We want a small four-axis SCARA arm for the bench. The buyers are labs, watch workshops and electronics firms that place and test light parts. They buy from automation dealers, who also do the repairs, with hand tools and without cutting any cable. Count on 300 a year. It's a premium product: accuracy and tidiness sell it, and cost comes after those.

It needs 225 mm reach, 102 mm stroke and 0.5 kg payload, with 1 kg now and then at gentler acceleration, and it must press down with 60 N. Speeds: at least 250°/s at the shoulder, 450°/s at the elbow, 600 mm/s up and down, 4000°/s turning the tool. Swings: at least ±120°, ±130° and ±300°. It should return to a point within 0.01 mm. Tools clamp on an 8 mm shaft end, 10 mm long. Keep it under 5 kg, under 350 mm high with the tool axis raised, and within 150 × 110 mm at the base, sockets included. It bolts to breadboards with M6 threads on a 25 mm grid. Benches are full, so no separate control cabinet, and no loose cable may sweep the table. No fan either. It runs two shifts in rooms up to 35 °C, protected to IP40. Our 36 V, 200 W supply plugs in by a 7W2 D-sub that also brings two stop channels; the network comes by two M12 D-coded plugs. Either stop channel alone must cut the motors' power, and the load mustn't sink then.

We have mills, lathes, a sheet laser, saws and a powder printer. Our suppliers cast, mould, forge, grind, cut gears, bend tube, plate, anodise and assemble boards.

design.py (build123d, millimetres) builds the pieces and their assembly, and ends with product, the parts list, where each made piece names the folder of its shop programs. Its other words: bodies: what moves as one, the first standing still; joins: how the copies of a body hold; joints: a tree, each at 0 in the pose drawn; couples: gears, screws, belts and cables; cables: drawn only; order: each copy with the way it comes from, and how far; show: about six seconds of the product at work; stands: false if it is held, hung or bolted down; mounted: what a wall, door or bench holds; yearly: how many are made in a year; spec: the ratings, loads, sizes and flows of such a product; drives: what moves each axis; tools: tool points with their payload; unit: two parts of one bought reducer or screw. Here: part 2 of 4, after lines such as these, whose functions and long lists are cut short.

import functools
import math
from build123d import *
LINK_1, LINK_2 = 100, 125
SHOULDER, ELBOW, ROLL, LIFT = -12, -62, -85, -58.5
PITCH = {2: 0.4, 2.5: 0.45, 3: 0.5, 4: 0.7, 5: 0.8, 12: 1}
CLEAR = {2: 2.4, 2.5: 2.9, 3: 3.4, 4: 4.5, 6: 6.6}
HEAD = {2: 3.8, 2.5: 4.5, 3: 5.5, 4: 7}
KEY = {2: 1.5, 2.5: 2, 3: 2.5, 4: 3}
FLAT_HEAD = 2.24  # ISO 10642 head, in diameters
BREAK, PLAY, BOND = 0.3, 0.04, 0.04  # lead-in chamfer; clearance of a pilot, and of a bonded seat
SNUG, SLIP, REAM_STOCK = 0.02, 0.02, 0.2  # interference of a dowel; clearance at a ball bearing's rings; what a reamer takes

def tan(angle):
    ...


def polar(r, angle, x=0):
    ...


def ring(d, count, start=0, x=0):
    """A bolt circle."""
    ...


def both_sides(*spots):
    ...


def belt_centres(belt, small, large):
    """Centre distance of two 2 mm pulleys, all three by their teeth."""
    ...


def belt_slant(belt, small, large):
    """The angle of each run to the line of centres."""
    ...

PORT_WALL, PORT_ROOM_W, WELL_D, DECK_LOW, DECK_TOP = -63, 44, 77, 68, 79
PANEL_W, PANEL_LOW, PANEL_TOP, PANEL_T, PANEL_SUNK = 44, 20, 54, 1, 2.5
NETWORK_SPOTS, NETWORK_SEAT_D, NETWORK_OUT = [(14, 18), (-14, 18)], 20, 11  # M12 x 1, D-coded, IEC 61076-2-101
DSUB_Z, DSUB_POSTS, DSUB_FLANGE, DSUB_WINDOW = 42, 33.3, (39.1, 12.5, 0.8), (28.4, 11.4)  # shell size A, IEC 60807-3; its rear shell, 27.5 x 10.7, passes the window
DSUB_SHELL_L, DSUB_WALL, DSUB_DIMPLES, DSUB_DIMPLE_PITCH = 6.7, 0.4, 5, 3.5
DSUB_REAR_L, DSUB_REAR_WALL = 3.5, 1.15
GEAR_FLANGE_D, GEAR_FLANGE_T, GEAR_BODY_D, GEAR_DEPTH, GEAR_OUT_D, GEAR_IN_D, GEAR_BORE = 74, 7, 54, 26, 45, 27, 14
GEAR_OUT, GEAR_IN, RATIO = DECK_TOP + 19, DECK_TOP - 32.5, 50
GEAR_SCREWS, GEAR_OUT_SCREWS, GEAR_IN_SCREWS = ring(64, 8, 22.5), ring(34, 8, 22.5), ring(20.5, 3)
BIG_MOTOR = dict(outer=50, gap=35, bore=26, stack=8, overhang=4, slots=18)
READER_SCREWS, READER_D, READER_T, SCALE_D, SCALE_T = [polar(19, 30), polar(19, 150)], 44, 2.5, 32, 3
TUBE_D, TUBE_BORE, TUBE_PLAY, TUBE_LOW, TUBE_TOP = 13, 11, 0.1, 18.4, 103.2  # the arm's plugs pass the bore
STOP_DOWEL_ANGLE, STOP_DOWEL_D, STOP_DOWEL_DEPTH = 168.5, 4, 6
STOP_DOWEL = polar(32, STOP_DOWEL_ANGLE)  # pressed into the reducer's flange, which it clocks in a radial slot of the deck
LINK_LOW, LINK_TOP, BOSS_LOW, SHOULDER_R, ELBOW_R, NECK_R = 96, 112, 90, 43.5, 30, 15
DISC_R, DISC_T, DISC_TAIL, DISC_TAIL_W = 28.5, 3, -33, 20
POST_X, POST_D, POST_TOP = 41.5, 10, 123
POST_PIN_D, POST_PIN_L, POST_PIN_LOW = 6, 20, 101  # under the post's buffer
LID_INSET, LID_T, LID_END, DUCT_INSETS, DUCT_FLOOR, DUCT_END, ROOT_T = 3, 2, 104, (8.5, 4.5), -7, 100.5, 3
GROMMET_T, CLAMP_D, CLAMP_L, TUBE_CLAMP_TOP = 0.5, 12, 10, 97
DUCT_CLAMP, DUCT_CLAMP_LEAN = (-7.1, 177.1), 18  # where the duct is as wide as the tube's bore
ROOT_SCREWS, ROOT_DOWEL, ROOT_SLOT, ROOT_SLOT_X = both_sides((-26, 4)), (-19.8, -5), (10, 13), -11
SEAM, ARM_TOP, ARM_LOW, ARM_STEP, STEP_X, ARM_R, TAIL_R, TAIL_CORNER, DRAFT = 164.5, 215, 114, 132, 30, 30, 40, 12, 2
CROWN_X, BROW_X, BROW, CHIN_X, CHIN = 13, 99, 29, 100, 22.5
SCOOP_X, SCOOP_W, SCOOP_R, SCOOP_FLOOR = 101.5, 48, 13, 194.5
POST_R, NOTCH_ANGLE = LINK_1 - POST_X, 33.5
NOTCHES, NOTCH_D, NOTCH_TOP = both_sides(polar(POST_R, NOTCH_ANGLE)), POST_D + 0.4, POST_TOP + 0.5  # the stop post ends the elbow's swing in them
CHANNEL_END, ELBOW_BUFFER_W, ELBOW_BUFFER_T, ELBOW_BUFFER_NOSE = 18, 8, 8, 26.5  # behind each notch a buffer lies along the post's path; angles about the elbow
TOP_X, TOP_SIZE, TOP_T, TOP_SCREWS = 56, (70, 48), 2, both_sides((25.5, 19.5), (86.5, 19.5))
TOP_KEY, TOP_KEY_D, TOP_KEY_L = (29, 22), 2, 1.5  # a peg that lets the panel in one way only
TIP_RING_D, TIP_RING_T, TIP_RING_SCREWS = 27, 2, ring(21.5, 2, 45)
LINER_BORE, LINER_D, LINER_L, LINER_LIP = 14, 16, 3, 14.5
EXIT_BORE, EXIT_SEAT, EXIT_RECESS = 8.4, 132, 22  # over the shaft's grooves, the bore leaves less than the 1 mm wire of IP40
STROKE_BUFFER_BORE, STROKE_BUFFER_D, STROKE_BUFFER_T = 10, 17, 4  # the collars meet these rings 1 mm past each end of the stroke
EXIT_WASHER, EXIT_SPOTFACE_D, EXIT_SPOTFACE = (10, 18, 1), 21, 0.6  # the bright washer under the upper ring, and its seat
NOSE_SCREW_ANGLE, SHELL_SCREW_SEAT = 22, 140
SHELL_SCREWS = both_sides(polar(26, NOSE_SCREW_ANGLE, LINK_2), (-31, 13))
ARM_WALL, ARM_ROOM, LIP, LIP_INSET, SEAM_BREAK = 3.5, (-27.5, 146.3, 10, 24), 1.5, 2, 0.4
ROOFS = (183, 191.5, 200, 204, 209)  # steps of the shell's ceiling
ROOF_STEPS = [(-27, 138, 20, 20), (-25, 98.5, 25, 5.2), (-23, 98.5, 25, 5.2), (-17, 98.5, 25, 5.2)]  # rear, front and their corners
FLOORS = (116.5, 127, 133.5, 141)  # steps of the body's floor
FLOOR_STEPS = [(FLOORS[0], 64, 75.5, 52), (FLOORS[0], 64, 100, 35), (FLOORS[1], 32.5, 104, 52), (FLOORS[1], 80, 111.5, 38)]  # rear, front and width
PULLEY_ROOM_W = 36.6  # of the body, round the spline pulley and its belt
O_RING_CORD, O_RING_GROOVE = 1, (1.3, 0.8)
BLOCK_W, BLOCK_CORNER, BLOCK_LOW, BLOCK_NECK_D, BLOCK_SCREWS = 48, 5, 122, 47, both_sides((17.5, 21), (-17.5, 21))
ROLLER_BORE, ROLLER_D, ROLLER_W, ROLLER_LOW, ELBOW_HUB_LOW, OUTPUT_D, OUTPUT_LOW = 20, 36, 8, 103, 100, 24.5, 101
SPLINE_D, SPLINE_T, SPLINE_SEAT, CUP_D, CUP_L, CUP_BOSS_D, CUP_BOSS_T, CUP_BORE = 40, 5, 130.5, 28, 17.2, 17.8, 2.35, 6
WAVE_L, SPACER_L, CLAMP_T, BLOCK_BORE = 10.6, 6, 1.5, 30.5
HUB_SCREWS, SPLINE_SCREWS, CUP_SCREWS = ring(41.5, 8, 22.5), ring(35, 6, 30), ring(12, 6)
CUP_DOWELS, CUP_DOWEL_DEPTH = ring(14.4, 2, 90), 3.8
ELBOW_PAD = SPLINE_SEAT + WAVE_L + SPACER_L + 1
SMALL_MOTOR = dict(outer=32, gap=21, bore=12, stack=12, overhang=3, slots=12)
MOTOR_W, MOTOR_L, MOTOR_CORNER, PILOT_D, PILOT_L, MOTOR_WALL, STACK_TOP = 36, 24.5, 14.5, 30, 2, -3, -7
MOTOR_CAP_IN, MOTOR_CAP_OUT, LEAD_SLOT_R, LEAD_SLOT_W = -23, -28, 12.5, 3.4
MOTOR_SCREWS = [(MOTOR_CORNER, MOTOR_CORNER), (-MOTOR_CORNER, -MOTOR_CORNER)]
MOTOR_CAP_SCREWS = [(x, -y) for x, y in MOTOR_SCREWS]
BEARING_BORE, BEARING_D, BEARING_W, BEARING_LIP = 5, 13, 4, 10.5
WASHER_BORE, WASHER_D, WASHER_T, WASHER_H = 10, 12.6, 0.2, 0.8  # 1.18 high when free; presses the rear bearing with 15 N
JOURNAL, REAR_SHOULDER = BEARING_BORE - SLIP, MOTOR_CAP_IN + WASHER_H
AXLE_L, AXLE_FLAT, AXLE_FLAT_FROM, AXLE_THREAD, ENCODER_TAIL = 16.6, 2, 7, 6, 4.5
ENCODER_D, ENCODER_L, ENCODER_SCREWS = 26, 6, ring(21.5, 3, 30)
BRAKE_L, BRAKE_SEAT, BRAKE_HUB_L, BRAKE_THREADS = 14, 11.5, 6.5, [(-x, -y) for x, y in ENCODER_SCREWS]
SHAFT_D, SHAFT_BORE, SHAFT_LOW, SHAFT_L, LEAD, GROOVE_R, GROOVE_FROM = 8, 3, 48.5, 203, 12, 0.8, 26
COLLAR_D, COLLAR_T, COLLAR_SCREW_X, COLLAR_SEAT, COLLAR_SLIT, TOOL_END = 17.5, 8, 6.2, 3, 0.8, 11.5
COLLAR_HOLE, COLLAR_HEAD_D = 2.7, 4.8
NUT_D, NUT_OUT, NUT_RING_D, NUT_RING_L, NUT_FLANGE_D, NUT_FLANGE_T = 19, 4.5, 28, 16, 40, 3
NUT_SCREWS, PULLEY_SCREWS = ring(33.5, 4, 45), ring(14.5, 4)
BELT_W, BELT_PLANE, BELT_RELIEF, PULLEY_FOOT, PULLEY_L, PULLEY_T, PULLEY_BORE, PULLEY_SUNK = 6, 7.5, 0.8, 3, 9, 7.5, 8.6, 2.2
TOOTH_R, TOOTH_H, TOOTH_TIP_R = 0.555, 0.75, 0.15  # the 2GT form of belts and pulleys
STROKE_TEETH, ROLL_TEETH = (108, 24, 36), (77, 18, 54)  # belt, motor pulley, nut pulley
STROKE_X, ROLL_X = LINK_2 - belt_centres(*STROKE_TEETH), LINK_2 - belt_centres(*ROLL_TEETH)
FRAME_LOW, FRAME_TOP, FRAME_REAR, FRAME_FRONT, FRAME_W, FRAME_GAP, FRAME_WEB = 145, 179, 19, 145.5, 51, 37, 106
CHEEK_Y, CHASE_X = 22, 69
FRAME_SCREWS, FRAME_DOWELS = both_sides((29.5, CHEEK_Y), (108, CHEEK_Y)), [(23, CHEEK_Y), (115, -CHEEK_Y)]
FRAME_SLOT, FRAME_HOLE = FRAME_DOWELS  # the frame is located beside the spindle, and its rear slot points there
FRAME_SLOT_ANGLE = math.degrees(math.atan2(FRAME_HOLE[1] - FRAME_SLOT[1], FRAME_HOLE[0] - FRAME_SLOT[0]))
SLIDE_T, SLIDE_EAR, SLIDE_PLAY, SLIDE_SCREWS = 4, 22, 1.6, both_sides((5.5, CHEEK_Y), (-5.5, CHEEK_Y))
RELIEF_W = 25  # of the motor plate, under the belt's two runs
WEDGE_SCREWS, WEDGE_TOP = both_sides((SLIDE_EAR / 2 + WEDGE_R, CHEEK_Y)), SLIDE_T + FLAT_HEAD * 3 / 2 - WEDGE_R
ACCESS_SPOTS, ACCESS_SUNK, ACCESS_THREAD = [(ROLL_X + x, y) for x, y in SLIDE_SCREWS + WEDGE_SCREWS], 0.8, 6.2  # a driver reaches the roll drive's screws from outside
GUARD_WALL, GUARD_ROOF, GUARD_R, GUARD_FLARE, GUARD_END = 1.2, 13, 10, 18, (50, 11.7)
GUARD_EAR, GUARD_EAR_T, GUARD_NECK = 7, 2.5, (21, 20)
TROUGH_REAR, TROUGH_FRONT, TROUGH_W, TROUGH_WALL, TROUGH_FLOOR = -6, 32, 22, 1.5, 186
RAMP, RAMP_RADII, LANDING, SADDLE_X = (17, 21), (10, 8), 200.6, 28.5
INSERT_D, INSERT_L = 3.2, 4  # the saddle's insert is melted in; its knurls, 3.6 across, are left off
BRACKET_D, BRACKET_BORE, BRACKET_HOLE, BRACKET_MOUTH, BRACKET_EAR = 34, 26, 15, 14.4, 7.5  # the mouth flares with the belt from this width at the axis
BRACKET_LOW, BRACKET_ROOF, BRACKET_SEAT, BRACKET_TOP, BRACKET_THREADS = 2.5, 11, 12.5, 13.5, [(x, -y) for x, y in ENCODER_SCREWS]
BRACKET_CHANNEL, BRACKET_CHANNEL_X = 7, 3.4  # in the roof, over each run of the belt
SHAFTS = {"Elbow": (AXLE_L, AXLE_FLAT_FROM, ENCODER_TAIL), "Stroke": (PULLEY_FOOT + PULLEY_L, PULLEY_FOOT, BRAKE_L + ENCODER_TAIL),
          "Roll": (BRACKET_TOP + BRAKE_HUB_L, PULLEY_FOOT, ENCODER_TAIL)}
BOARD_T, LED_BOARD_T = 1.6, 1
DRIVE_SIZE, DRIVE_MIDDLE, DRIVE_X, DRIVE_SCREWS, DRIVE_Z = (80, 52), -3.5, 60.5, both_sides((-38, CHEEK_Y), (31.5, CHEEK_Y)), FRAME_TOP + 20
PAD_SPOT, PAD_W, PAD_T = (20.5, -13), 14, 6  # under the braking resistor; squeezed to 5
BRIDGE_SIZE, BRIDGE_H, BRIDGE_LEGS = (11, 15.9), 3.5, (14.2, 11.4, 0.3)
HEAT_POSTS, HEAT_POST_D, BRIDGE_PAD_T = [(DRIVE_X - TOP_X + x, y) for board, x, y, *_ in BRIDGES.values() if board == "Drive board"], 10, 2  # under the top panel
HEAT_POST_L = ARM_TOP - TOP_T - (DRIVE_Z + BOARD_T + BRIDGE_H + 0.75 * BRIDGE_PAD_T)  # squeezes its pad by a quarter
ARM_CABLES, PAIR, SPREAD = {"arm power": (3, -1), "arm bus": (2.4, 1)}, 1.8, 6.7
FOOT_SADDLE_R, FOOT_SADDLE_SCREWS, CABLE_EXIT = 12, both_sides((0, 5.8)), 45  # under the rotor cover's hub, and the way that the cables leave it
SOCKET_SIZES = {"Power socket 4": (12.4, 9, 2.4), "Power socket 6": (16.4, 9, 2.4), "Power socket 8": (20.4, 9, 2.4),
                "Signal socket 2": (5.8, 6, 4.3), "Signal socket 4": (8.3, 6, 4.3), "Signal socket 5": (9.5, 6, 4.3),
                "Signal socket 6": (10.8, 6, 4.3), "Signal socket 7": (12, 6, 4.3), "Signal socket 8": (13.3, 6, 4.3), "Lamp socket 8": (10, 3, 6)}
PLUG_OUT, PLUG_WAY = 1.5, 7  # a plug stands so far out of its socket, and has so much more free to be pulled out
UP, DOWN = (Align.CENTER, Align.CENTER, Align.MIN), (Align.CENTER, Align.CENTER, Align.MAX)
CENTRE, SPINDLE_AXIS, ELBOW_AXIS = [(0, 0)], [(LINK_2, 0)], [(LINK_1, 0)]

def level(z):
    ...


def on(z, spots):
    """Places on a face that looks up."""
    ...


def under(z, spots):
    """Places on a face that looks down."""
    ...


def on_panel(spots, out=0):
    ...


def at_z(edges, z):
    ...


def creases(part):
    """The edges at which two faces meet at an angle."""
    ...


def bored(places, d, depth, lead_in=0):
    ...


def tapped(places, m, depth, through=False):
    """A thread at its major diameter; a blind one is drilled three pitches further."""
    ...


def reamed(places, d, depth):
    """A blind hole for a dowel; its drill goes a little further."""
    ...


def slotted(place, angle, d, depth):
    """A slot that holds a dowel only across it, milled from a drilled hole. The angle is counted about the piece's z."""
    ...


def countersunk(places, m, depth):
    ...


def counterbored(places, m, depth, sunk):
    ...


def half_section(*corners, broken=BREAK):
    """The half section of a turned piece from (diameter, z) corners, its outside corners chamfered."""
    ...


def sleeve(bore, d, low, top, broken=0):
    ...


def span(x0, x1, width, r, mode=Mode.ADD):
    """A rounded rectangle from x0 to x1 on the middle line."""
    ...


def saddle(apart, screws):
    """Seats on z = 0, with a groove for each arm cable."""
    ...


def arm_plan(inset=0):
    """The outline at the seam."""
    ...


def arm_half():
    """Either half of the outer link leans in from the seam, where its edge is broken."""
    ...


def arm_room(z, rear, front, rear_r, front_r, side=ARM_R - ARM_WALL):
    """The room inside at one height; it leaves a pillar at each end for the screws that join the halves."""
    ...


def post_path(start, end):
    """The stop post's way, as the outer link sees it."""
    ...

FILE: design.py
@functools.cache
def make_outer_link_body():
    half, lip, room = mirror(arm_half(), level(SEAM)), arm_plan(LIP_INSET), arm_room(FRAME_LOW, *ARM_ROOM)
    with BuildPart() as body:
        add(half)
        with BuildSketch(Plane.XZ) as side:
            Polygon((-2 * TAIL_R, ARM_STEP), (-2 * TAIL_R, 0), (STEP_X, 0), (STEP_X, ARM_STEP), align=None)
            fillet(side.vertices().sort_by_distance((STEP_X, ARM_STEP))[0], 3.2)
            Polygon((CHIN_X, ARM_LOW), (2 * CHIN_X, ARM_LOW), (2 * CHIN_X, ARM_LOW + CHIN_X * tan(CHIN)), align=None)
        extrude(amount=TAIL_R, both=True, mode=Mode.SUBTRACT)
        fillet(at_z(body.edges().filter_by(Axis.Y), ARM_LOW).sort_by(Axis.X)[-1], 10)
        fillet(at_z(body.edges().filter_by(Axis.Y), ARM_LOW).sort_by(Axis.X)[0], 2.5)
        fillet(creases(body.part).filter_by(lambda e: e.center().Z < SEAM - 1), 1.5)
        extrude(lip, amount=LIP, dir=(0, 0, 1))
        # seats for the elbow's buffers, the shaft's lower buffer and the screws
        for width, depth, taper in ((NOTCH_D, NOTCH_TOP - ARM_LOW, 0), (NOTCH_D + 2 * BREAK, BREAK, 45)):
            with BuildSketch(level(ARM_LOW)):
                for side in (1, -1):
                    SlotArc(post_path(side * CHANNEL_END, side * NOTCH_ANGLE), width)
            extrude(amount=depth, dir=(0, 0, 1), taper=taper, mode=Mode.SUBTRACT)
        bored(under(ARM_LOW, SPINDLE_AXIS), EXIT_RECESS, EXIT_SEAT - ARM_LOW)
        chamfer(body.edges(Select.LAST).filter_by(GeomType.ELLIPSE), BREAK)
        bored(under(EXIT_SEAT, SPINDLE_AXIS), EXIT_BORE, FLOORS[2] - EXIT_SEAT, BREAK)
        counterbored(under(ARM_LOW, SHELL_SCREWS), 2.5, SEAM + LIP - ARM_LOW, SHELL_SCREW_SEAT - ARM_LOW)
        bored(under(ARM_STEP, SHELL_SCREWS[2:]), HEAD[2.5] + 0.5, BREAK, BREAK)
        with BuildSketch(level(ARM_LOW)):  # at the nose the heads lie in open notches
            for x, y in SHELL_SCREWS[:2]:
                with Locations(Pos(x, y) * Rot(0, 0, math.copysign(NOSE_SCREW_ANGLE, y))):
                    Rectangle(HEAD[2.5], HEAD[2.5] + 0.5, align=(Align.MIN, Align.CENTER))
        extrude(amount=SHELL_SCREW_SEAT - ARM_LOW, mode=Mode.SUBTRACT)
        # inside
        extrude(room, amount=SEAM + LIP - FRAME_LOW, dir=(0, 0, 1), mode=Mode.SUBTRACT)
        with BuildSketch(level(FRAME_LOW)):
            RectangleRounded(MOTOR_W, MOTOR_W, 3)
        extrude(amount=ELBOW_PAD - FRAME_LOW)
        for floor, rear, front, width in FLOOR_STEPS:
            with BuildSketch(level(floor)):
                span(rear, front, width, 5.5)
            extrude(amount=FRAME_LOW - floor, mode=Mode.SUBTRACT)
        with BuildSketch(level(FLOORS[2])):
            with Locations((LINK_2 - 15, 0)):
                SlotCenterToCenter(30, PULLEY_ROOM_W)
        extrude(amount=FRAME_LOW - FLOORS[2], mode=Mode.SUBTRACT)
        bored(on(FRAME_LOW, SPINDLE_AXIS), NUT_FLANGE_D + 1, FRAME_LOW - FLOORS[3])
        tapped(on(FRAME_LOW, FRAME_SCREWS), 3, 6.8)
        reamed(on(FRAME_LOW, FRAME_DOWELS), 3 - SNUG, 4)
        bored(under(ARM_LOW, ACCESS_SPOTS), 5 - PITCH[5], FLOORS[1] - ARM_LOW)
        bored(under(ARM_LOW, ACCESS_SPOTS), 5, ACCESS_THREAD, BREAK)
        # seats of the elbow reducer, its O-ring and its motor
        bored(under(ARM_STEP, CENTRE), SPLINE_D, 6.5)
        bored(under(ARM_STEP, CENTRE), SPLINE_D + 2 * O_RING_GROOVE[0], O_RING_GROOVE[1])
        bored(on(ELBOW_PAD, CENTRE), PILOT_D, ELBOW_PAD - ARM_STEP, BREAK)
        tapped(on(ELBOW_PAD, MOTOR_SCREWS), 3, 6.3)
        tapped(under(ARM_STEP, BLOCK_SCREWS), 3, 6.8)
    return body.part


@functools.cache
def make_elbow_buffer():
    """90 Shore A. Its nose closes the channel, flush with the link's side, and has the notch; its foot is bonded into the channel's end.

    It takes the elbow's 1.1 J at full speed in 4.5 mm, with about 0.6 kN, and the rotor running on then asks 10 N m of the reducer.
    """
    side, foot = ARM_R - (SEAM - NOTCH_TOP + ELBOW_BUFFER_T) * tan(DRAFT), CHANNEL_END - math.degrees((NOTCH_D - ELBOW_BUFFER_W) / 2 / POST_R)
    with BuildPart() as buffer:
        with BuildSketch():
            SlotArc(post_path(foot, ELBOW_BUFFER_NOSE), ELBOW_BUFFER_W)
            with Locations(polar(POST_R, ELBOW_BUFFER_NOSE)):
                Circle(NOTCH_D / 2 - 0.1)
            with Locations((POST_R, side)):
                Rectangle(POST_R, POST_R, align=(Align.CENTER, Align.MIN), mode=Mode.SUBTRACT)
            with Locations(NOTCHES[0]):
                Circle(NOTCH_D / 2, mode=Mode.SUBTRACT)
        extrude(amount=ELBOW_BUFFER_T, dir=(0, 0, 1))
    return buffer.part


@functools.cache
def make_upper_shell():
    half, rebate = arm_half(), arm_plan(LIP_INSET - 0.1)
    rooms = [arm_room(SEAM, *sizes) for sizes in (ARM_ROOM, *ROOF_STEPS)]
    with BuildPart() as crown:  # the tail is cut back by a cone about an axis a little in front of the elbow's
        r = ARM_R - (ARM_TOP - SEAM) * tan(DRAFT) + 0.6
        with BuildSketch(Plane.YZ.offset(CROWN_X)):
            Polygon((r - 1, ARM_TOP + 1), (r + 35, ARM_TOP - 35), (r + 35, ARM_TOP + 1), align=None)
        revolve(axis=Axis((CROWN_X, 0, 0), (0, 0, 1)), revolution_arc=180)
    with BuildPart() as scoop:
        with BuildSketch(level(SCOOP_FLOOR)):
            span(SCOOP_X, 2 * SCOOP_X, SCOOP_W, SCOOP_R)
        extrude(amount=ARM_R)
        fillet(at_z(scoop.edges(), SCOOP_FLOOR), 3.2)
    with BuildPart() as shell:
        add(half)
        split(bisect_by=Plane((BROW_X, 0, ARM_TOP), z_dir=(-tan(BROW), 0, -1)))
        add(crown.part, mode=Mode.SUBTRACT)
        fillet(at_z(shell.edges().filter_by(Axis.Y), ARM_TOP), 8)
        fillet(creases(shell.part).filter_by(lambda e: e.center().Z > SEAM + 1), 2.5)
        add(scoop.part, mode=Mode.SUBTRACT)
        fillet(creases(shell.part).filter_by(lambda e: e.center().Z > SEAM + 1), 1)
        # inside
        extrude(rebate, amount=LIP, dir=(0, 0, 1), mode=Mode.SUBTRACT)
        for room, roof in zip(rooms, ROOFS):
            extrude(room, amount=roof - SEAM, dir=(0, 0, 1), mode=Mode.SUBTRACT)
        tapped(under(SEAM + LIP, SHELL_SCREWS), 2.5, 6)
        # top panel, arch bearing and shaft exit
        with BuildSketch(level(ARM_TOP)):
            with Locations((TOP_X, 0)):
                RectangleRounded(TOP_SIZE[0] + 0.3, TOP_SIZE[1] + 0.3, 3.15)
        extrude(amount=-TOP_T, mode=Mode.SUBTRACT)
        with BuildSketch(level(ARM_TOP)):
            with Locations((TOP_X, 0)):
                RectangleRounded(TOP_SIZE[0] - 5, TOP_SIZE[1] - 5, 14)
        extrude(amount=ROOFS[-1] - ARM_TOP, mode=Mode.SUBTRACT)
        tapped(on(ARM_TOP - TOP_T, TOP_SCREWS), 2, ARM_TOP - TOP_T - ROOFS[-1], through=True)
        bored(on(ARM_TOP - TOP_T, [TOP_KEY]), TOP_KEY_D + 0.5, TOP_KEY_L + 0.5)
        bored(on(ARM_TOP, CENTRE), TIP_RING_D, TIP_RING_T)
        bored(on(ARM_TOP, CENTRE), LINER_D, TIP_RING_T + LINER_L)
        bored(on(ARM_TOP, CENTRE), LINER_LIP, ARM_TOP - ROOFS[-1])
        tapped(on(ARM_TOP - TIP_RING_T, TIP_RING_SCREWS), 2, ARM_TOP - TIP_RING_T - ROOFS[-1], through=True)
        bored(on(SCOOP_FLOOR, SPINDLE_AXIS), EXIT_SPOTFACE_D, EXIT_SPOTFACE)
        bored(on(SCOOP_FLOOR - EXIT_SPOTFACE, SPINDLE_AXIS), EXIT_BORE, SCOOP_FLOOR - ROOFS[1], BREAK)
    return shell.part


@functools.cache
def make_top_panel():
    with BuildPart() as panel:
        with BuildSketch():
            RectangleRounded(*TOP_SIZE, 3)
        extrude(amount=TOP_T)
        countersunk(on(TOP_T, [(x - TOP_X, y) for x, y in TOP_SCREWS]), 2, TOP_T)
        with Locations(*HEAT_POSTS):  # they take the drive board's heat into the shell
            Cylinder(HEAT_POST_D / 2, HEAT_POST_L, align=DOWN)
        with Locations((TOP_KEY[0] - TOP_X, TOP_KEY[1])):
            Cylinder(TOP_KEY_D / 2, TOP_KEY_L, align=DOWN)
    return panel.part


@functools.cache
def make_tip_ring():
    with BuildPart() as tip:
        revolve(sleeve(LINER_D - 1, TIP_RING_D - 0.06, 0, TIP_RING_T, 0.2), Axis.Z)
        countersunk(on(TIP_RING_T, TIP_RING_SCREWS), 2, TIP_RING_T)
    return tip.part


@functools.cache
def make_stroke_buffer():  # 70 Shore A; it takes the stroke's 0.6 J at full speed in 1.6 mm, with 0.9 kN, of which the ball screw bears 0.7
    with BuildPart() as buffer:
        revolve(sleeve(STROKE_BUFFER_BORE, STROKE_BUFFER_D, 0, STROKE_BUFFER_T), Axis.Z)
    return buffer.part


# Stroke and roll

def slide_screws(x):
    return [(x + dx, y) for dx, y in SLIDE_SCREWS + WEDGE_SCREWS]


FRAME_NUT_SCREWS = [(LINK_2 + x, y) for x, y in NUT_SCREWS]
STANDOFF_SPOTS = [(DRIVE_X + x, y) for x, y in DRIVE_SCREWS]


@functools.cache
def make_spindle_frame():
    height = FRAME_TOP - FRAME_LOW
    with BuildPart() as frame:
        with BuildSketch(level(FRAME_LOW)) as plan:
            span(FRAME_REAR, FRAME_FRONT, FRAME_W, 1)
            with Locations((FRAME_FRONT, 0)):
                Rectangle(48, FRAME_W, align=(Align.MAX, Align.CENTER))
            fillet(plan.vertices().group_by(Axis.X)[-1], 24)
            span(0, FRAME_WEB, FRAME_GAP, 5.2, mode=Mode.SUBTRACT)
        extrude(amount=height)
        with BuildSketch(level(FRAME_LOW)):  # chases for the leads of the stroke drive and the roll brake
            with Locations(*both_sides((CHASE_X, FRAME_W / 2 + 1.5))):
                Circle(5.5)
        extrude(amount=height, mode=Mode.SUBTRACT)
        bored(on(FRAME_TOP, SPINDLE_AXIS), NUT_RING_D, height, BREAK)
        bored(under(FRAME_LOW, SPINDLE_AXIS), NUT_RING_D, 1, BREAK)
        bored(on(FRAME_TOP, FRAME_SCREWS), CLEAR[3], height)
        reamed(under(FRAME_LOW, [FRAME_HOLE]), 3, 5)
        slotted(*under(FRAME_LOW, [FRAME_SLOT]), FRAME_SLOT_ANGLE, 3, 5)
        tapped(on(FRAME_TOP, slide_screws(STROKE_X) + STANDOFF_SPOTS), 3, 6.8)
        tapped(under(FRAME_LOW, slide_screws(ROLL_X)), 3, 6.8)
        tapped(on(FRAME_TOP, FRAME_NUT_SCREWS) + under(FRAME_LOW, FRAME_NUT_SCREWS), 2.5, 5.8)
    return frame.part


@functools.cache
def make_motor_plate():  # slides on its slots to tighten the belt
    with BuildPart() as plate:
        with BuildSketch() as plan:
            Rectangle(MOTOR_W + 1, MOTOR_W + 1)
            Rectangle(SLIDE_EAR, FRAME_W)
            fillet(plan.vertices(), 3.2)
            with Locations(*SLIDE_SCREWS):
                SlotCenterToCenter(SLIDE_PLAY, CLEAR[3], mode=Mode.SUBTRACT)
        extrude(amount=SLIDE_T)
        bored(under(0, CENTRE), PILOT_D, SLIDE_T, BREAK)
        tapped(on(SLIDE_T, MOTOR_SCREWS + MOTOR_CAP_SCREWS), 3, SLIDE_T, through=True)
        with Locations((0, 0, SLIDE_T)):
            Box(MOTOR_W, RELIEF_W, BELT_RELIEF, align=(Align.MIN, Align.CENTER, Align.MAX), mode=Mode.SUBTRACT)
    return plate.part


def hood_plan(more):
    with BuildSketch() as plan:
        Circle(GUARD_R + more)
        side = [(0, GUARD_R + more), (GUARD_FLARE, GUARD_R + more), (GUARD_END[0], GUARD_END[1] + more)]
        Polygon(*[(x, -y) for x, y in side], *side[::-1], align=None)
    return plan.sketch


def cable_trough():
    """Its round rear wall turns a plug that comes down the elbow's axis toward the ramp."""
    low = TROUGH_FLOOR - TROUGH_WALL
    with BuildPart() as trough:
        with BuildSketch(level(low)):
            span(TROUGH_REAR - TROUGH_WALL, TROUGH_FRONT, TROUGH_W, 1)
        extrude(amount=LANDING - low)
        with BuildSketch(Plane.XZ) as way:
            Polygon((TROUGH_REAR, LANDING + 1), (TROUGH_REAR, TROUGH_FLOOR), (RAMP[0], TROUGH_FLOOR), (RAMP[1], LANDING),
                    (TROUGH_FRONT, LANDING), (TROUGH_FRONT, LANDING + 1), align=None)
            fillet(way.vertices().group_by(Axis.Y)[0], RAMP_RADII[0])
            fillet(way.vertices().sort_by_distance((RAMP[1], LANDING))[0], RAMP_RADII[1])
        extrude(amount=TROUGH_W / 2 - TROUGH_WALL, both=True, mode=Mode.SUBTRACT)
        bored(on(LANDING, [(SADDLE_X, 0)]), INSERT_D, INSERT_L + 1.5)
    return trough.part


@functools.cache
def make_belt_guard():  # screwed to the stroke motor's plate
    outside, inside = (level(SLIDE_T) * hood_plan(more) for more in (GUARD_WALL, 0))
    trough = Pos(-STROKE_X, 0, -FRAME_TOP) * cable_trough()
    with BuildPart() as guard:
        extrude(outside, amount=GUARD_ROOF + GUARD_WALL - SLIDE_T)
        with Locations((0, 0, SLIDE_T)):
            Box(*GUARD_NECK, GUARD_ROOF + GUARD_WALL - SLIDE_T, align=(Align.MAX, Align.CENTER, Align.MIN))
        add(trough)
        with BuildSketch(level(SLIDE_T)):
            for x, y in MOTOR_SCREWS:
                SlotCenterPoint((x, 0.75 * y), (x, y), GUARD_EAR)
        extrude(amount=GUARD_EAR_T)
        extrude(inside, amount=GUARD_ROOF - SLIDE_T, mode=Mode.SUBTRACT)
        bored(under(SLIDE_T, MOTOR_SCREWS), CLEAR[3], GUARD_EAR_T)
    return guard.part


@functools.cache
def make_elbow_saddle():  # on the trough's landing, under the top panel; the elbow's twist ends here
    return saddle(SPREAD, CENTRE)


def bracket_plan():
    with BuildSketch() as plan:
        Circle(BRACKET_D / 2)
        SlotCenterPoint((0, 0), MOTOR_CAP_SCREWS[0], BRACKET_EAR)
        fillet(plan.vertices().filter_by(lambda v: abs(math.hypot(v.X, v.Y) - BRACKET_D / 2) < 0.01 and abs(v.X + v.Y) < BRACKET_EAR), 3.2)
    return plan.sketch


@functools.cache
def make_brake_bracket():  # centred in the motor plate's bore, and open toward the belt
    plan = level(SLIDE_T) * bracket_plan()
    with BuildPart() as bracket:
        extrude(plan, amount=BRACKET_TOP - SLIDE_T, dir=(0, 0, 1))
        with Locations((0, 0, BRACKET_LOW)):
            Cylinder((PILOT_D - PLAY) / 2, SLIDE_T - BRACKET_LOW, align=UP)
        chamfer(at_z(bracket.edges(), BRACKET_LOW), BREAK)
        with BuildSketch():
            Circle(BRACKET_BORE / 2)
            mouth = [(BRACKET_MOUTH / 2, 0), (BRACKET_MOUTH / 2 + BRACKET_D * tan(belt_slant(*ROLL_TEETH)), BRACKET_D)]
            Polygon(*mouth, *[(-x, y) for x, y in mouth[::-1]], align=None)
        extrude(amount=BRACKET_ROOF, mode=Mode.SUBTRACT)
        with BuildSketch(level(BRACKET_ROOF)):
            for side in (1, -1):
                with Locations(Rot(0, 0, -side * belt_slant(*ROLL_TEETH))):
                    x = side * BRACKET_CHANNEL_X
                    SlotCenterPoint((x, BRACKET_D / 2), (x, BRACKET_CHANNEL / 2), BRACKET_CHANNEL)
        extrude(amount=BELT_RELIEF, mode=Mode.SUBTRACT)
        bored(on(BRACKET_TOP, CENTRE), BRACKET_HOLE, BRACKET_TOP - BRACKET_ROOF)
        counterbored(on(BRACKET_TOP, MOTOR_CAP_SCREWS), 3, BRACKET_TOP - SLIDE_T, BRACKET_TOP - BRACKET_SEAT)
        tapped(on(BRACKET_TOP, BRACKET_THREADS), 2, BRACKET_TOP - BRACKET_ROOF, through=True)
    return bracket.part


@functools.cache
def make_motor_housing():
    seat = SMALL_MOTOR["outer"] + BOND
    with BuildPart() as housing:
        with BuildSketch():
            RectangleRounded(MOTOR_W, MOTOR_W, 3)
        extrude(amount=-MOTOR_L)
        Cylinder((PILOT_D - PLAY) / 2, PILOT_L, align=UP)
        chamfer(at_z(housing.edges(), PILOT_L), BREAK)
        bored(under(-MOTOR_L, CENTRE), seat, MOTOR_L + STACK_TOP, BREAK)
        bored(under(-MOTOR_L, CENTRE), seat - 2, MOTOR_L + MOTOR_WALL)
        bored(under(MOTOR_WALL, CENTRE), BEARING_D + SLIP, BEARING_W, BREAK)
        bored(on(PILOT_L, CENTRE), BEARING_LIP, PILOT_L)
        bored(on(0, MOTOR_SCREWS), CLEAR[3], MOTOR_L)
        tapped(under(-MOTOR_L, MOTOR_CAP_SCREWS), 2.5, 5.3)
    return housing.part

@functools.cache
def make_motor_cap():
    with BuildPart() as cap:
        with BuildSketch(level(MOTOR_CAP_OUT)) as plan:
            Rectangle(MOTOR_W, MOTOR_W)
            chamfer(plan.vertices().filter_by(lambda v: v.X * v.Y > 0), 11.5)  # clears the mounting screws' heads
            fillet(plan.vertices(), 3)
        extrude(amount=-MOTOR_L - MOTOR_CAP_OUT)
        with Locations((0, 0, -MOTOR_L)):
            Cylinder(SMALL_MOTOR["outer"] / 2, MOTOR_L + MOTOR_CAP_IN, align=UP)
        chamfer(at_z(cap.edges(), MOTOR_CAP_IN), BREAK)
        with BuildSketch(level(MOTOR_CAP_OUT)):
            with Locations((LEAD_SLOT_R + 5, 0)):
                SlotOverall(10, LEAD_SLOT_W)
        extrude(amount=MOTOR_CAP_IN - MOTOR_CAP_OUT, mode=Mode.SUBTRACT)
        bored(on(MOTOR_CAP_IN, CENTRE), BEARING_D + SLIP, BEARING_W, BREAK)
        bored(under(MOTOR_CAP_OUT, CENTRE), BEARING_LIP, 2)
        bored(under(MOTOR_CAP_OUT, MOTOR_CAP_SCREWS), CLEAR[2.5], -MOTOR_L - MOTOR_CAP_OUT)
        tapped(under(MOTOR_CAP_OUT, ENCODER_SCREWS), 2, MOTOR_CAP_IN - MOTOR_CAP_OUT, through=True)
    return cap.part


def motor_shaft(nose, flat_from, tail, end_screw=False):
    seat, low, end = SMALL_MOTOR["bore"] - BOND, STACK_TOP - SMALL_MOTOR["stack"] - 1, MOTOR_CAP_OUT - tail
    with BuildPart() as shaft:
        revolve(half_section((0, end), (JOURNAL, end), (JOURNAL, REAR_SHOULDER), (7, REAR_SHOULDER), (7, low), (seat, low), (seat, STACK_TOP),
                             (14, STACK_TOP), (14, STACK_TOP + 2), (7, STACK_TOP + 2), (7, MOTOR_WALL), (JOURNAL, MOTOR_WALL),
                             (JOURNAL, nose), (0, nose)), Axis.Z)
        with Locations((AXLE_FLAT, 0, flat_from), (AXLE_FLAT, 0, MOTOR_CAP_OUT - MOTOR_L)):  # a flat for the hubs on each end
            Box(2, 2 * JOURNAL, MOTOR_L, align=(Align.MIN, Align.CENTER, Align.MIN), mode=Mode.SUBTRACT)
        if end_screw:
            tapped(on(nose, CENTRE), 2, AXLE_THREAD)
    return shaft.part


@functools.cache
def make_elbow_motor_shaft():
    return motor_shaft(*SHAFTS["Elbow"], end_screw=True)


@functools.cache
def make_stroke_motor_shaft():
    return motor_shaft(*SHAFTS["Stroke"])


@functools.cache
def make_roll_motor_shaft():
    return motor_shaft(*SHAFTS["Roll"])


@functools.cache
def make_stop_collar():
    seat = [Pos(COLLAR_SCREW_X, COLLAR_SEAT, COLLAR_T / 2) * Rot(-90, 0, 0)]
    with BuildPart() as collar:
        revolve(sleeve(SHAFT_D, COLLAR_D, 0, COLLAR_T, BREAK), Axis.Z)
        Box(COLLAR_D, COLLAR_SLIT, COLLAR_T, align=(Align.MIN, Align.CENTER, Align.MIN), mode=Mode.SUBTRACT)
        bored([seat[0] * Rot(180, 0, 0)], COLLAR_HEAD_D, COLLAR_D)
        bored(seat, COLLAR_HOLE, COLLAR_SEAT)
        tapped(seat, 2.5, COLLAR_D, through=True)
    return collar.part


# Bought parts

def revolved(section):
    with BuildPart() as piece:
        revolve(section, Axis.Z)
    return piece.part


def key_socket(z, across, depth):
    with BuildPart() as key:
        with BuildSketch(level(z)):
            RegularPolygon(across / 2, 6, major_radius=False)
        extrude(amount=-depth)
    add(key.part, mode=Mode.SUBTRACT)


@functools.cache
def make_cap_screw(m, length):  # ISO 4762
    with BuildPart() as screw:
        revolve(half_section((0, -length), (m, -length), (m, 0), (HEAD[m], 0), (HEAD[m], m), (0, m), broken=0.1 * m), Axis.Z)
        key_socket(m, KEY[m], 0.55 * m)
    return screw.part


@functools.cache
def make_flat_screw(m, length):  # ISO 10642
    with BuildPart() as screw:
        revolve(half_section((0, -length), (m, -length), (m, (1 - FLAT_HEAD) * m / 2), (FLAT_HEAD * m, 0), (0, 0), broken=0), Axis.Z)
        chamfer(at_z(screw.edges(), -length), 0.1 * m)
        key_socket(0, 0.65 * m, 0.44 * m)
    return screw.part


@functools.cache
def make_set_screw(m, length):  # ISO 4026
    with BuildPart() as screw:
        Cylinder(m / 2, length, align=DOWN)
        chamfer(at_z(screw.edges(), -length), 0.12 * m)
        key_socket(0, m / 2, 0.39 * length)
    return screw.part


@functools.cache
def make_dowel(d, length):  # ISO 2338
    return revolved(sleeve(0, d, 0, length, 0.1 * d))


@functools.cache
def make_sleeve(bore, d, length):
    return revolved(sleeve(bore, d, 0, length, 0.15))


@functools.cache
def make_standoff(m, across, length, stud):
    """A hexagon on z = 0, with a stud below and a thread above, or tapped through."""
    with BuildPart() as standoff:
        with BuildSketch():
            RegularPolygon(across / 2, 6, major_radius=False)
        extrude(amount=length)
        bored(on(length, CENTRE), m, min(6, length - 1) if stud else length)
        if stud:
            Cylinder(m / 2, stud, align=DOWN)
    return standoff.part


@functools.cache
def make_o_ring():
    with BuildPart() as seal:
        Torus((SPLINE_D + O_RING_CORD) / 2, O_RING_CORD / 2)
    return seal.part


@functools.cache
def make_thermal_pad():
    with BuildPart() as pad:
        Box(PAD_W, PAD_W, PAD_T, align=UP)
    return pad.part


@functools.cache
def make_wave_washer():
    rise = (WASHER_H - WASHER_T) / 2
    rims = [Edge.make_spline([(*polar(d / 2, angle), rise + polar(rise, 3 * angle)[0]) for angle in range(0, 360, 10)], periodic=True) for d in (WASHER_BORE, WASHER_D)]
    with BuildPart() as washer:
        extrude(Face.make_surface_from_curves(*rims), amount=WASHER_T, dir=(0, 0, 1))
    return washer.part


@functools.cache
def make_bridge_driver():
    """Stands on a board's face at z = 0, its slug on top; each row of legs is drawn as one strip."""
    with BuildPart() as chip:
        Box(*BRIDGE_SIZE, BRIDGE_H, align=UP)
        Box(*BRIDGE_LEGS, align=UP)
    return chip.part


@functools.cache
def make_stop_post_buffer():
    with BuildPart() as cap:
        Cylinder(POST_D / 2, POST_TOP - LINK_TOP, align=UP)
        fillet(cap.edges().group_by(Axis.Z)[-1], 1)
        bored(under(0, CENTRE), POST_PIN_D, POST_PIN_LOW + POST_PIN_L - LINK_TOP)
    return cap.part


@functools.cache
def make_socket(kind):
    """A board socket with its latched plug; the mouth looks along +x, or up on the lamps' socket."""
    width, depth, height = SOCKET_SIZES[kind]
    with BuildPart() as socket:
        Box(depth, width, height, align=UP)
        with Locations((0, 0, height)):  # key and latch
            Box(depth / 2, width / 3, 0.8, align=DOWN, mode=Mode.SUBTRACT)
        if kind != "Lamp socket 8":
            with Locations((depth / 2, 0, 0.2)):
                Box(PLUG_OUT, width - 2, height - 0.2, align=(Align.MIN, Align.CENTER, Align.MIN))
    return socket.part


NETWORK_PINS = ring(5.5, 4, 45)


@functools.cache
def make_network_socket_shell():
    """Its hexagon stands on the rear face, where a spanner takes it."""
    with BuildPart() as shell:
        revolve(half_section((8.2, -9), (12, -9), (12, 0), (14.5, 0), (14.5, NETWORK_OUT), (12, NETWORK_OUT), (12, 2.5), (8.2, 2.5)), Axis.Z)
        with BuildSketch():
            RegularPolygon(7.5, 6, major_radius=False)
            Circle(6.5, mode=Mode.SUBTRACT)
        extrude(amount=3)
    return shell.part


@functools.cache
def make_network_socket_insert():
    with BuildPart() as insert:
        revolve(sleeve(0, 8.2, -10, NETWORK_OUT, BREAK), Axis.Z)
        bored(on(NETWORK_OUT, NETWORK_PINS), 1.2, 7)
        bored(on(NETWORK_OUT, ring(8.4, 2)), 1.4, 8)
    return insert.part


def d_outline(more):
    with BuildSketch() as outline:
        Trapezoid(26 + 2 * more, 8.4 + 2 * more, 80, rotation=180)
        fillet(outline.vertices(), 2.4 + more)
    return outline.sketch


DSUB_PINS = [(x, 0, 3.6) for x in (-6.9, 6.9)] + [(x, 1.4, 1) for x in (-2.75, 0, 2.75)] + [(x, -1.4, 1) for x in (-1.4, 1.4)]


@functools.cache
def make_power_inlet_shell():
    outside, inside, rear = d_outline(DSUB_WALL), d_outline(0), offset(d_outline(0), DSUB_REAR_WALL)
    with BuildPart() as shell:
        with BuildSketch():
            RectangleRounded(*DSUB_FLANGE[:2], 1.5)
        extrude(amount=DSUB_FLANGE[2])
        extrude(outside, amount=DSUB_SHELL_L, dir=(0, 0, 1))
        extrude(rear, amount=DSUB_REAR_L, dir=(0, 0, -1))
        extrude(inside, amount=DSUB_SHELL_L, both=True, mode=Mode.SUBTRACT)
        with Locations((0, 0, 2 * DSUB_SHELL_L / 3)):  # dimples that earth the plug's shell
            with GridLocations(DSUB_DIMPLE_PITCH, outside.bounding_box().size.Y + 1.5, DSUB_DIMPLES, 2):
                Sphere(1, mode=Mode.SUBTRACT)
        bored(on(DSUB_FLANGE[2], ring(DSUB_POSTS, 2)), 3.2, DSUB_FLANGE[2])
    return shell.part


@functools.cache
def make_power_inlet_insert():
    inside = level(-7) * d_outline(0)
    with BuildPart() as insert:
        extrude(inside, amount=10, dir=(0, 0, 1))
        for x, y, d in DSUB_PINS:
            bored(on(3, [(x, y)]), d, 10)
    return insert.part


@functools.cache
def make_power_inlet_pins():
    with BuildPart() as pins:
        for x, y, d in DSUB_PINS:
            with Locations((x, y, -9)):
                Cylinder(d / 2, 15, align=UP)
        for edge in at_z(pins.edges(), 6):
            fillet(edge, 0.8 * edge.radius)
    return pins.part


@functools.cache
def make_shoulder_reducer_housing():
    top = GEAR_OUT - DECK_TOP - 2.5
    with BuildPart() as case:
        revolve(half_section((18.9, -GEAR_DEPTH), (GEAR_BODY_D, -GEAR_DEPTH), (GEAR_BODY_D, 0), (GEAR_FLANGE_D, 0), (GEAR_FLANGE_D, GEAR_FLANGE_T),
                             (GEAR_BODY_D, GEAR_FLANGE_T), (GEAR_BODY_D, top), (GEAR_OUT_D + 0.2, top), (GEAR_OUT_D + 0.2, 2), (18.2, 2),
                             (18.2, 1 - GEAR_DEPTH), broken=0.5), Axis.Z)
        bored(on(GEAR_FLANGE_T, GEAR_SCREWS), 3.5, GEAR_FLANGE_T)
        bored(on(GEAR_FLANGE_T, [STOP_DOWEL]), STOP_DOWEL_D - SNUG, GEAR_FLANGE_T)
    return case.part


@functools.cache
def make_shoulder_reducer_output():
    top = GEAR_OUT - DECK_TOP
    with BuildPart() as output:
        revolve(sleeve(18.9, GEAR_OUT_D, 2.3, top, 0.5), Axis.Z)
        bored(on(top, GEAR_OUT_SCREWS), 3, 4.5)
    return output.part


@functools.cache
def make_shoulder_reducer_input():
    low, top = GEAR_IN - DECK_TOP, GEAR_OUT - DECK_TOP + 1
    with BuildPart() as shaft:
        revolve(half_section((GEAR_BORE, low), (GEAR_IN_D, low), (GEAR_IN_D, -GEAR_DEPTH - 0.4), (18, -GEAR_DEPTH - 0.4), (18, top), (GEAR_BORE, top)), Axis.Z)
        bored(under(low, ring(20.5, 6)), 3, 4.5)
    return shaft.part


def make_stator_stack(outer, gap, stack, slots, **_):
    with BuildPart() as iron:
        revolve(sleeve(gap, outer, 0, stack, 0.2), Axis.Z)
        with PolarLocations(gap / 2, slots, 180 / slots):  # mouths of the slots
            Box(2, 1.2, stack, align=UP, mode=Mode.SUBTRACT)
    return iron.part


def make_stator_windings(outer, gap, stack, overhang, slots, **_):
    inside, outside = gap / 2 + 1, outer / 2 - 1.8
    with BuildPart() as coils:
        with PolarLocations((inside + outside) / 2, slots):
            with Locations((0, 0, -overhang / 2), (0, 0, stack + overhang / 2)):
                Box(outside - inside, 1.8 * math.pi * inside / slots, overhang)
    return coils.part


def make_rotor(gap, bore, stack, slots, **_):
    with BuildPart() as rotor:
        revolve(sleeve(bore, gap - 1, 0, stack, 0.2), Axis.Z)
        with PolarLocations(gap / 2 - 0.5, slots + 2):  # gaps between the magnets
            Box(2, 0.6, stack, align=UP, mode=Mode.SUBTRACT)
    return rotor.part


@functools.cache
def make_shoulder_encoder_reader():
    with BuildPart() as reader:
        with BuildSketch():
            Circle(READER_D / 2)
            Circle(BIG_MOTOR["bore"] / 2 + 0.8, mode=Mode.SUBTRACT)
            Rectangle(READER_D, READER_D, align=(Align.CENTER, Align.MIN), mode=Mode.INTERSECT)
        extrude(amount=-READER_T)
        bored(on(0, READER_SCREWS), 2.2, READER_T)
    return reader.part


@functools.cache
def make_roller_ring(outer):  # the rollers are a ridge on the inner ring, and the seals are left out
    pitch, size, middle = 27.7, 2.1, ROLLER_W / 2
    edge, seat = (pitch + 0.5, ROLLER_D) if outer else (pitch - 0.5, ROLLER_BORE)
    crest = pitch + 2 * size + (0.2 if outer else 0)
    with BuildPart() as race:
        revolve(half_section((seat, 0), (edge, 0), (edge, middle - size), (crest, middle), (edge, middle + size), (edge, ROLLER_W), (seat, ROLLER_W), broken=0), Axis.Z)
        chamfer(race.edges().filter_by(GeomType.CIRCLE).filter_by(lambda e: abs(e.radius - seat / 2) < 0.01), 0.4)
    return race.part


@functools.cache
def make_ball_ring(outer):  # the balls are a ridge on the inner ring, and the seals are left out
    middle, edge, seat, crest = BEARING_W / 2, *((8.1, BEARING_D, 9.65) if outer else (7.6, BEARING_BORE, 9.6))
    half = (crest - edge) / 2
    with BuildPart() as race:
        revolve(half_section((seat, 0), (edge, 0), (edge, middle - half), (crest, middle), (edge, middle + half), (edge, BEARING_W), (seat, BEARING_W), broken=0), Axis.Z)
        chamfer(race.edges().filter_by(GeomType.CIRCLE).filter_by(lambda e: abs(e.radius - seat / 2) < 0.01), 0.15)
    return race.part


@functools.cache
def make_circular_spline():  # its fine teeth are drawn smooth
    with BuildPart() as spline:
        revolve(sleeve(CUP_D, SPLINE_D, 0, SPLINE_T, 0.4), Axis.Z)
        bored(on(SPLINE_T, SPLINE_SCREWS), CLEAR[2.5], SPLINE_T)
    return spline.part


@functools.cache
def make_flexspline():  # round and smooth, though the wave generator bends its toothed rim to an oval
    d, low = CUP_D - 0.25, -CUP_L
    with BuildPart() as cup:
        revolve(half_section((CUP_BORE, low), (CUP_BOSS_D, low), (CUP_BOSS_D, low + 0.2), (d - 2.7, low + 0.2), (d - 0.3, low + 1.4), (d - 0.3, -0.3), (d, 0),
                             (d, SPLINE_T), (d - 1, SPLINE_T), (d - 1, low + 1.5), (d - 3, low + 0.5), (CUP_BOSS_D, low + 0.5),
                             (CUP_BOSS_D, low + CUP_BOSS_T), (CUP_BORE, low + CUP_BOSS_T), broken=0), Axis.Z)
        bored(under(low, CUP_SCREWS), CLEAR[3], CUP_BOSS_T)
        bored(under(low, CUP_DOWELS), 2, CUP_BOSS_T)
    return cup.part


def radial(r, z, angle):
    """A place on a round face, looking outward."""
    return Rot(0, 0, angle) * Pos(r, 0, z) * Rot(0, 90, 0)


WAVE_HUB_D, WAVE_SET_Z, WAVE_PLUG_L, WAVE_NOSE_D, WAVE_RING, WAVE_DOG, WAVE_FLOAT = 12.5, 8.6, 4.7, 7.6, (10, 0.7), (2.5, 1.5), 0.2
SET_SCREWS = [(AXLE_FLAT, 0), (JOURNAL / 2, 90)]  # the radius and angle of their points: on the flat, and beside it


@functools.cache
def make_wave_generator():
    """It floats on its hub's Oldham coupling, and so centres itself in the circular spline."""
    bore, recess = WAVE_NOSE_D + 2 * WAVE_FLOAT, WAVE_RING[0] + 2 * WAVE_FLOAT
    with BuildPart() as plug:
        revolve(half_section((recess, 0), (26.6, 0), (26.6, WAVE_PLUG_L), (24.5, WAVE_PLUG_L), (24.5, 2.5), (21.3, 2.5), (21.3, WAVE_PLUG_L),
                             (bore, WAVE_PLUG_L), (bore, WAVE_RING[1]), (recess, WAVE_RING[1]), broken=0.2), Axis.Z)
        with Locations((0, 0, 3.2)):
            with PolarLocations(11.45, 23):
                Sphere(1)
        with Locations((0, 0, WAVE_PLUG_L)):
            Box(WAVE_HUB_D + 2 * WAVE_FLOAT, *WAVE_DOG, align=DOWN, mode=Mode.SUBTRACT)
    return plug.part


@functools.cache
def make_wave_generator_hub():  # the coupling's cross slide and its retaining ring are drawn as one with the hub
    with BuildPart() as hub:
        with Locations((0, 0, WAVE_PLUG_L)):
            Box(WAVE_HUB_D - 1, *WAVE_DOG, align=DOWN)
        revolve(half_section((0, 0), (WAVE_RING[0], 0), WAVE_RING, (WAVE_NOSE_D, WAVE_RING[1]), (WAVE_NOSE_D, WAVE_PLUG_L), (WAVE_HUB_D, WAVE_PLUG_L),
                             (WAVE_HUB_D, WAVE_L), (0, WAVE_L), broken=0.2), Axis.Z)
        bored(on(WAVE_L, CENTRE), BEARING_BORE, WAVE_L, 0.2)
        bored([radial(WAVE_HUB_D / 2, WAVE_SET_Z, angle) for _, angle in SET_SCREWS], 2, WAVE_HUB_D / 2)
    return hub.part


@functools.cache
def make_encoder_body():
    """Hangs below z = 0."""
    with BuildPart() as body:
        revolve(half_section((12, 0), (ENCODER_D, 0), (ENCODER_D, -ENCODER_L), (0, -ENCODER_L), (0, 1 - ENCODER_L), (12, 1 - ENCODER_L)), Axis.Z)
        bored(on(0, ENCODER_SCREWS), 2.2, ENCODER_L)
    return body.part


@functools.cache
def make_brake_body():
    """Magnet, armature and end plate on their three spacers; hangs below z = 0."""
    with BuildPart() as body:
        revolve(half_section((9, 0), (ENCODER_D, 0), (ENCODER_D, -1.5), (17.4, -1.5), (17.4, -3.5), (ENCODER_D, -3.5), (ENCODER_D, -BRAKE_L),
                             (7, -BRAKE_L), (7, -7), (9, -7), (9, -3.5), (17, -3.5), (17, -1.5), (9, -1.5), broken=0), Axis.Z)
        with Locations(*on(-1.5, ENCODER_SCREWS)):
            Cylinder(2, 2, align=DOWN)
        bored(on(0, ENCODER_SCREWS), 2.2, BRAKE_L)
        bored(under(-BRAKE_L, ENCODER_SCREWS), HEAD[2] + 1, BRAKE_L - BRAKE_SEAT)
        tapped(under(-BRAKE_L, BRAKE_THREADS), 2, 5)
    return body.part


def flatted(blank):
    """A hub whose bore has the flat of the motor shaft."""
    with BuildPart() as hub:
        add(blank)
        with BuildSketch():
            Circle(BEARING_BORE / 2)
            split(bisect_by=Plane.YZ.offset(AXLE_FLAT + SLIP / 2), keep=Keep.BOTTOM)
        extrude(amount=BRAKE_L, both=True, mode=Mode.SUBTRACT)
    return hub.part


@functools.cache
def make_brake_disc():  # the disc floats on its bonded hub; drawn as one
    return flatted(revolved(half_section((0, -0.5), (8.4, -0.5), (8.4, -1.75), (16.4, -1.75), (16.4, -3.25), (8.4, -3.25), (8.4, -BRAKE_HUB_L), (0, -BRAKE_HUB_L), broken=0)))


@functools.cache
def make_encoder_magnet():
    return flatted(revolved(sleeve(0, 11, -ENCODER_TAIL, -0.5)))


@functools.cache
def make_cable_clamp():
    """Slit to each hole, so that it goes round the finished cables; it grips them when it is pushed into its bore."""
    with BuildPart() as insert:
        revolve(sleeve(0, CLAMP_D, 0, CLAMP_L, 0.8), Axis.Z)
        for d, side in ARM_CABLES.values():
            bored(on(CLAMP_L, [(0, side * PAIR)]), d, CLAMP_L)
            with Locations((0, side * (PAIR + TUBE_BORE / 2))):
                Box(0.2, TUBE_BORE, CLAMP_L, align=UP, mode=Mode.SUBTRACT)
    return insert.part


@functools.cache
def make_root_grommet():
    with BuildPart() as edging:
        with BuildSketch():
            RectangleRounded(*ROOT_SLOT, 2)
            RectangleRounded(ROOT_SLOT[0] - 2 * GROMMET_T, ROOT_SLOT[1] - 2 * GROMMET_T, 2 - GROMMET_T, mode=Mode.SUBTRACT)
        extrude(amount=DISC_T + ROOT_T)
    return edging.part


def pulley_r(teeth):
    """Radius over the teeth of a 2 mm pulley."""
    return teeth / math.pi - 0.254


def pulley_plan(teeth):
    """Round roots, and rounded tips that touch both root and rim."""
    r = pulley_r(teeth)
    root, tip, apart = r - TOOTH_H + TOOTH_R, r - TOOTH_TIP_R, TOOTH_R + TOOTH_TIP_R
    half = math.degrees(math.acos((root**2 + tip**2 - apart**2) / (2 * root * tip)))
    with BuildSketch() as plan:
        with BuildLine():
            for angle in (360 * k / teeth for k in range(teeth)):
                centre = Vector(polar(root, angle))
                first, second = (centre + (Vector(polar(tip, angle + side * half)) - centre) * (TOOTH_R / apart) for side in (-1, 1))
                RadiusArc(polar(r, angle - half), first, -TOOTH_TIP_R)
                ThreePointArc(first, polar(r - TOOTH_H, angle), second)
                RadiusArc(second, polar(r, angle + half), -TOOTH_TIP_R)
                RadiusArc(polar(r, angle + half), polar(r, angle + 360 / teeth - half), -r)
        make_face()
    return plan.sketch


@functools.cache
def make_motor_pulley(teeth):
    plan = level(1) * pulley_plan(teeth)
    with BuildPart() as wheel:
        extrude(plan, amount=PULLEY_L - 2)
        with Locations((0, 0, 0), (0, 0, PULLEY_L - 1)):
            Cylinder(pulley_r(teeth) + 1.7, 1, align=UP)
    return flatted(wheel.part)


@functools.cache
def make_nut_pulley(teeth):
    """Seats on the nut's end at z = 0."""
    plan, top = level(-1) * pulley_plan(teeth), PULLEY_T - 1
    with BuildPart() as pulley:
        extrude(plan, amount=PULLEY_T)
        bored(under(-1, CENTRE), NUT_D, 1, 0.2)
        bored(on(top, CENTRE), PULLEY_BORE, top, BREAK)
        counterbored(on(top, PULLEY_SCREWS), 2, top, PULLEY_SUNK)
    return pulley.part


@functools.cache
def make_belt(teeth, small, large):
    """Round its motor pulley at the origin and its nut pulley on +x; the teeth in the straight runs are drawn."""
    centres, slant = belt_centres(teeth, small, large), belt_slant(teeth, small, large)
    with BuildPart() as belt:
        with BuildSketch():
            for more, mode in ((0.63, Mode.ADD), (0, Mode.SUBTRACT)):
                r1, r2 = pulley_r(small) + more, pulley_r(large) + more
                a, b = polar(r1, 90 + slant), polar(r2, 90 + slant, centres)
                with BuildLine():
                    Line(a, b)
                    ThreePointArc(b, (centres + r2, 0), (b[0], -b[1]))
                    Line((b[0], -b[1]), (a[0], -a[1]))
                    ThreePointArc((a[0], -a[1]), (-r1, 0), a)
                make_face(mode=mode)
            run = Vector(b) - Vector(a)
            first = Vector(polar(r1 - TOOTH_H + TOOTH_R, 90 + slant))
            spots = [tuple(first + run.normalized() * s)[:2] for s in range(4, int(run.length) - 5, 2)]
            with Locations(*both_sides(*spots)):
                Circle(TOOTH_R)
        extrude(amount=BELT_W / 2, both=True)
    return belt.part


SPLINE_GROOVES = ring(SHAFT_D + 0.5, 2, 15)


@functools.cache
def make_screw_spline_shaft():
    r = SHAFT_D / 2 + 0.3
    turn = Helix(LEAD, LEAD, r, center=(0, 0, GROOVE_FROM))
    track = Solid.sweep(Face(Wire.make_circle(GROOVE_R, Plane.XZ.shift_origin(turn @ 0))), turn, is_frenet=True)
    with BuildPart() as shaft:
        revolve(sleeve(SHAFT_BORE, SHAFT_D, 0, SHAFT_L, 0.4), Axis.Z)
        for k in range(int((SHAFT_L - GROOVE_FROM - COLLAR_T) / LEAD)):
            add(track.moved(Pos(0, 0, k * LEAD) * Rot(0, 0, 60)), mode=Mode.SUBTRACT)
        bored(on(SHAFT_L, SPLINE_GROOVES), 1.5, SHAFT_L)
        with Locations((0, SHAFT_D / 2, 3)):  # flat for the tool's screw
            Box(SHAFT_D, 1, 6, align=UP, mode=Mode.SUBTRACT)
    return shaft.part


@functools.cache
def make_nut_outer_ring():
    """The flange seats on z = 0."""
    with BuildPart() as race:
        revolve(half_section((NUT_D + 0.2, -NUT_RING_L), (NUT_RING_D, -NUT_RING_L), (NUT_RING_D, 0), (NUT_FLANGE_D, 0), (NUT_FLANGE_D, NUT_FLANGE_T),
                             (NUT_D + 0.2, NUT_FLANGE_T), (NUT_D + 0.2, 0), (23.2, -2), (NUT_D + 0.2, -4), (NUT_D + 0.2, -10), (23.2, -12), (NUT_D + 0.2, -14), broken=0), Axis.Z)
        chamfer(at_z(race.edges(), -NUT_RING_L).sort_by(SortBy.RADIUS)[-1], 0.5)
        countersunk(on(NUT_FLANGE_T, NUT_SCREWS), 2.5, NUT_FLANGE_T)
    return race.part


@functools.cache
def make_nut(spline):  # its two rows of bearing balls are ridges, and the spline nut's balls two ribs in the shaft's grooves
    with BuildPart() as nut:
        revolve(half_section((SHAFT_D + 0.06, -NUT_RING_L), (NUT_D, -NUT_RING_L), (NUT_D, -14), (23, -12), (NUT_D, -10), (NUT_D, -4), (23, -2), (NUT_D, 0),
                             (NUT_D, NUT_OUT), (SHAFT_D + 0.06, NUT_OUT), broken=0), Axis.Z)
        chamfer(at_z(nut.edges(), NUT_OUT), BREAK)
        if spline:
            with Locations(*on(-NUT_RING_L, [(x, -y) for x, y in SPLINE_GROOVES])):
                Cylinder(0.72, NUT_RING_L + NUT_OUT - 1, align=UP)
        bored(on(NUT_OUT, PULLEY_SCREWS), 2, 4.5)
    return nut.part


# Places
BASE = Location()
LINK = Rot(0, 0, SHOULDER)
ARM = LINK * Pos(LINK_1, 0, 0) * Rot(0, 0, ELBOW)
SPINDLE = ARM * Pos(LINK_2, 0, 0)
QUILL = SPINDLE * Rot(0, 0, ROLL)
FLIP = Rot(180, 0, 0)
ARCH = LINK * Rot(90, 0, 0)
MOTORS = [ARM * Pos(0, 0, ELBOW_PAD) * Rot(0, 0, 90) * FLIP, ARM * Pos(STROKE_X, 0, FRAME_TOP) * Rot(0, 0, 90), ARM * Pos(ROLL_X, 0, FRAME_LOW) * Rot(0, 0, 90) * FLIP]
ELBOW_MOTOR, STROKE_MOTOR, ROLL_MOTOR = MOTORS
MOTOR_TAILS = [motor * Pos(0, 0, MOTOR_CAP_OUT) for motor in MOTORS]
ENCODERS = [MOTOR_TAILS[0], MOTOR_TAILS[1] * Pos(0, 0, -BRAKE_L), MOTOR_TAILS[2]]
ENCODER_BODIES = [ENCODERS[0], ENCODERS[1] * Rot(0, 0, 180), ENCODERS[2]]
BRAKES = [MOTOR_TAILS[1], ROLL_MOTOR * Pos(0, 0, BRACKET_TOP) * FLIP]
MOTOR_BEARINGS = [motor * Pos(0, 0, z) for motor in MOTORS for z in (MOTOR_WALL, REAR_SHOULDER - BEARING_W)]
STACKS = [motor * Pos(0, 0, STACK_TOP - SMALL_MOTOR["stack"]) for motor in MOTORS]
WAVE = ARM * Pos(0, 0, SPLINE_SEAT) * Rot(0, 0, 90)
SCREW_NUT, SPLINE_NUT = SPINDLE * Pos(0, 0, FRAME_TOP), QUILL * Pos(0, 0, FRAME_LOW) * FLIP
NUT_RINGS = [SCREW_NUT, SPINDLE * Pos(0, 0, FRAME_LOW) * FLIP]
SLIDES = [ARM * Pos(STROKE_X, 0, FRAME_TOP), ARM * Pos(ROLL_X, 0, FRAME_LOW) * FLIP]
COLLARS = [QUILL * Pos(0, 0, z) for z in (SHAFT_LOW + TOOL_END, SHAFT_LOW + SHAFT_L - COLLAR_T)]
# The middle of each cable clamp; the lower one faces the foot saddle when the shoulder is at the middle of its swing
CLAMPS = [LINK * Pos(0, 0, TUBE_CLAMP_TOP - CLAMP_L / 2) * Rot(0, 0, CABLE_EXIT), LINK * Pos(DUCT_CLAMP[0], 0, DUCT_CLAMP[1]) * Rot(0, DUCT_CLAMP_LEAN, 0)]
ELBOW_SADDLE = ARM * Pos(SADDLE_X, 0, LANDING)
STROKE_BUFFERS = [SPINDLE * Pos(0, 0, SCOOP_FLOOR - EXIT_SPOTFACE + EXIT_WASHER[2]), SPINDLE * Pos(0, 0, EXIT_SEAT) * FLIP]
INLET = on_panel([(0, DSUB_Z)], LED_BOARD_T + PANEL_T)[0]
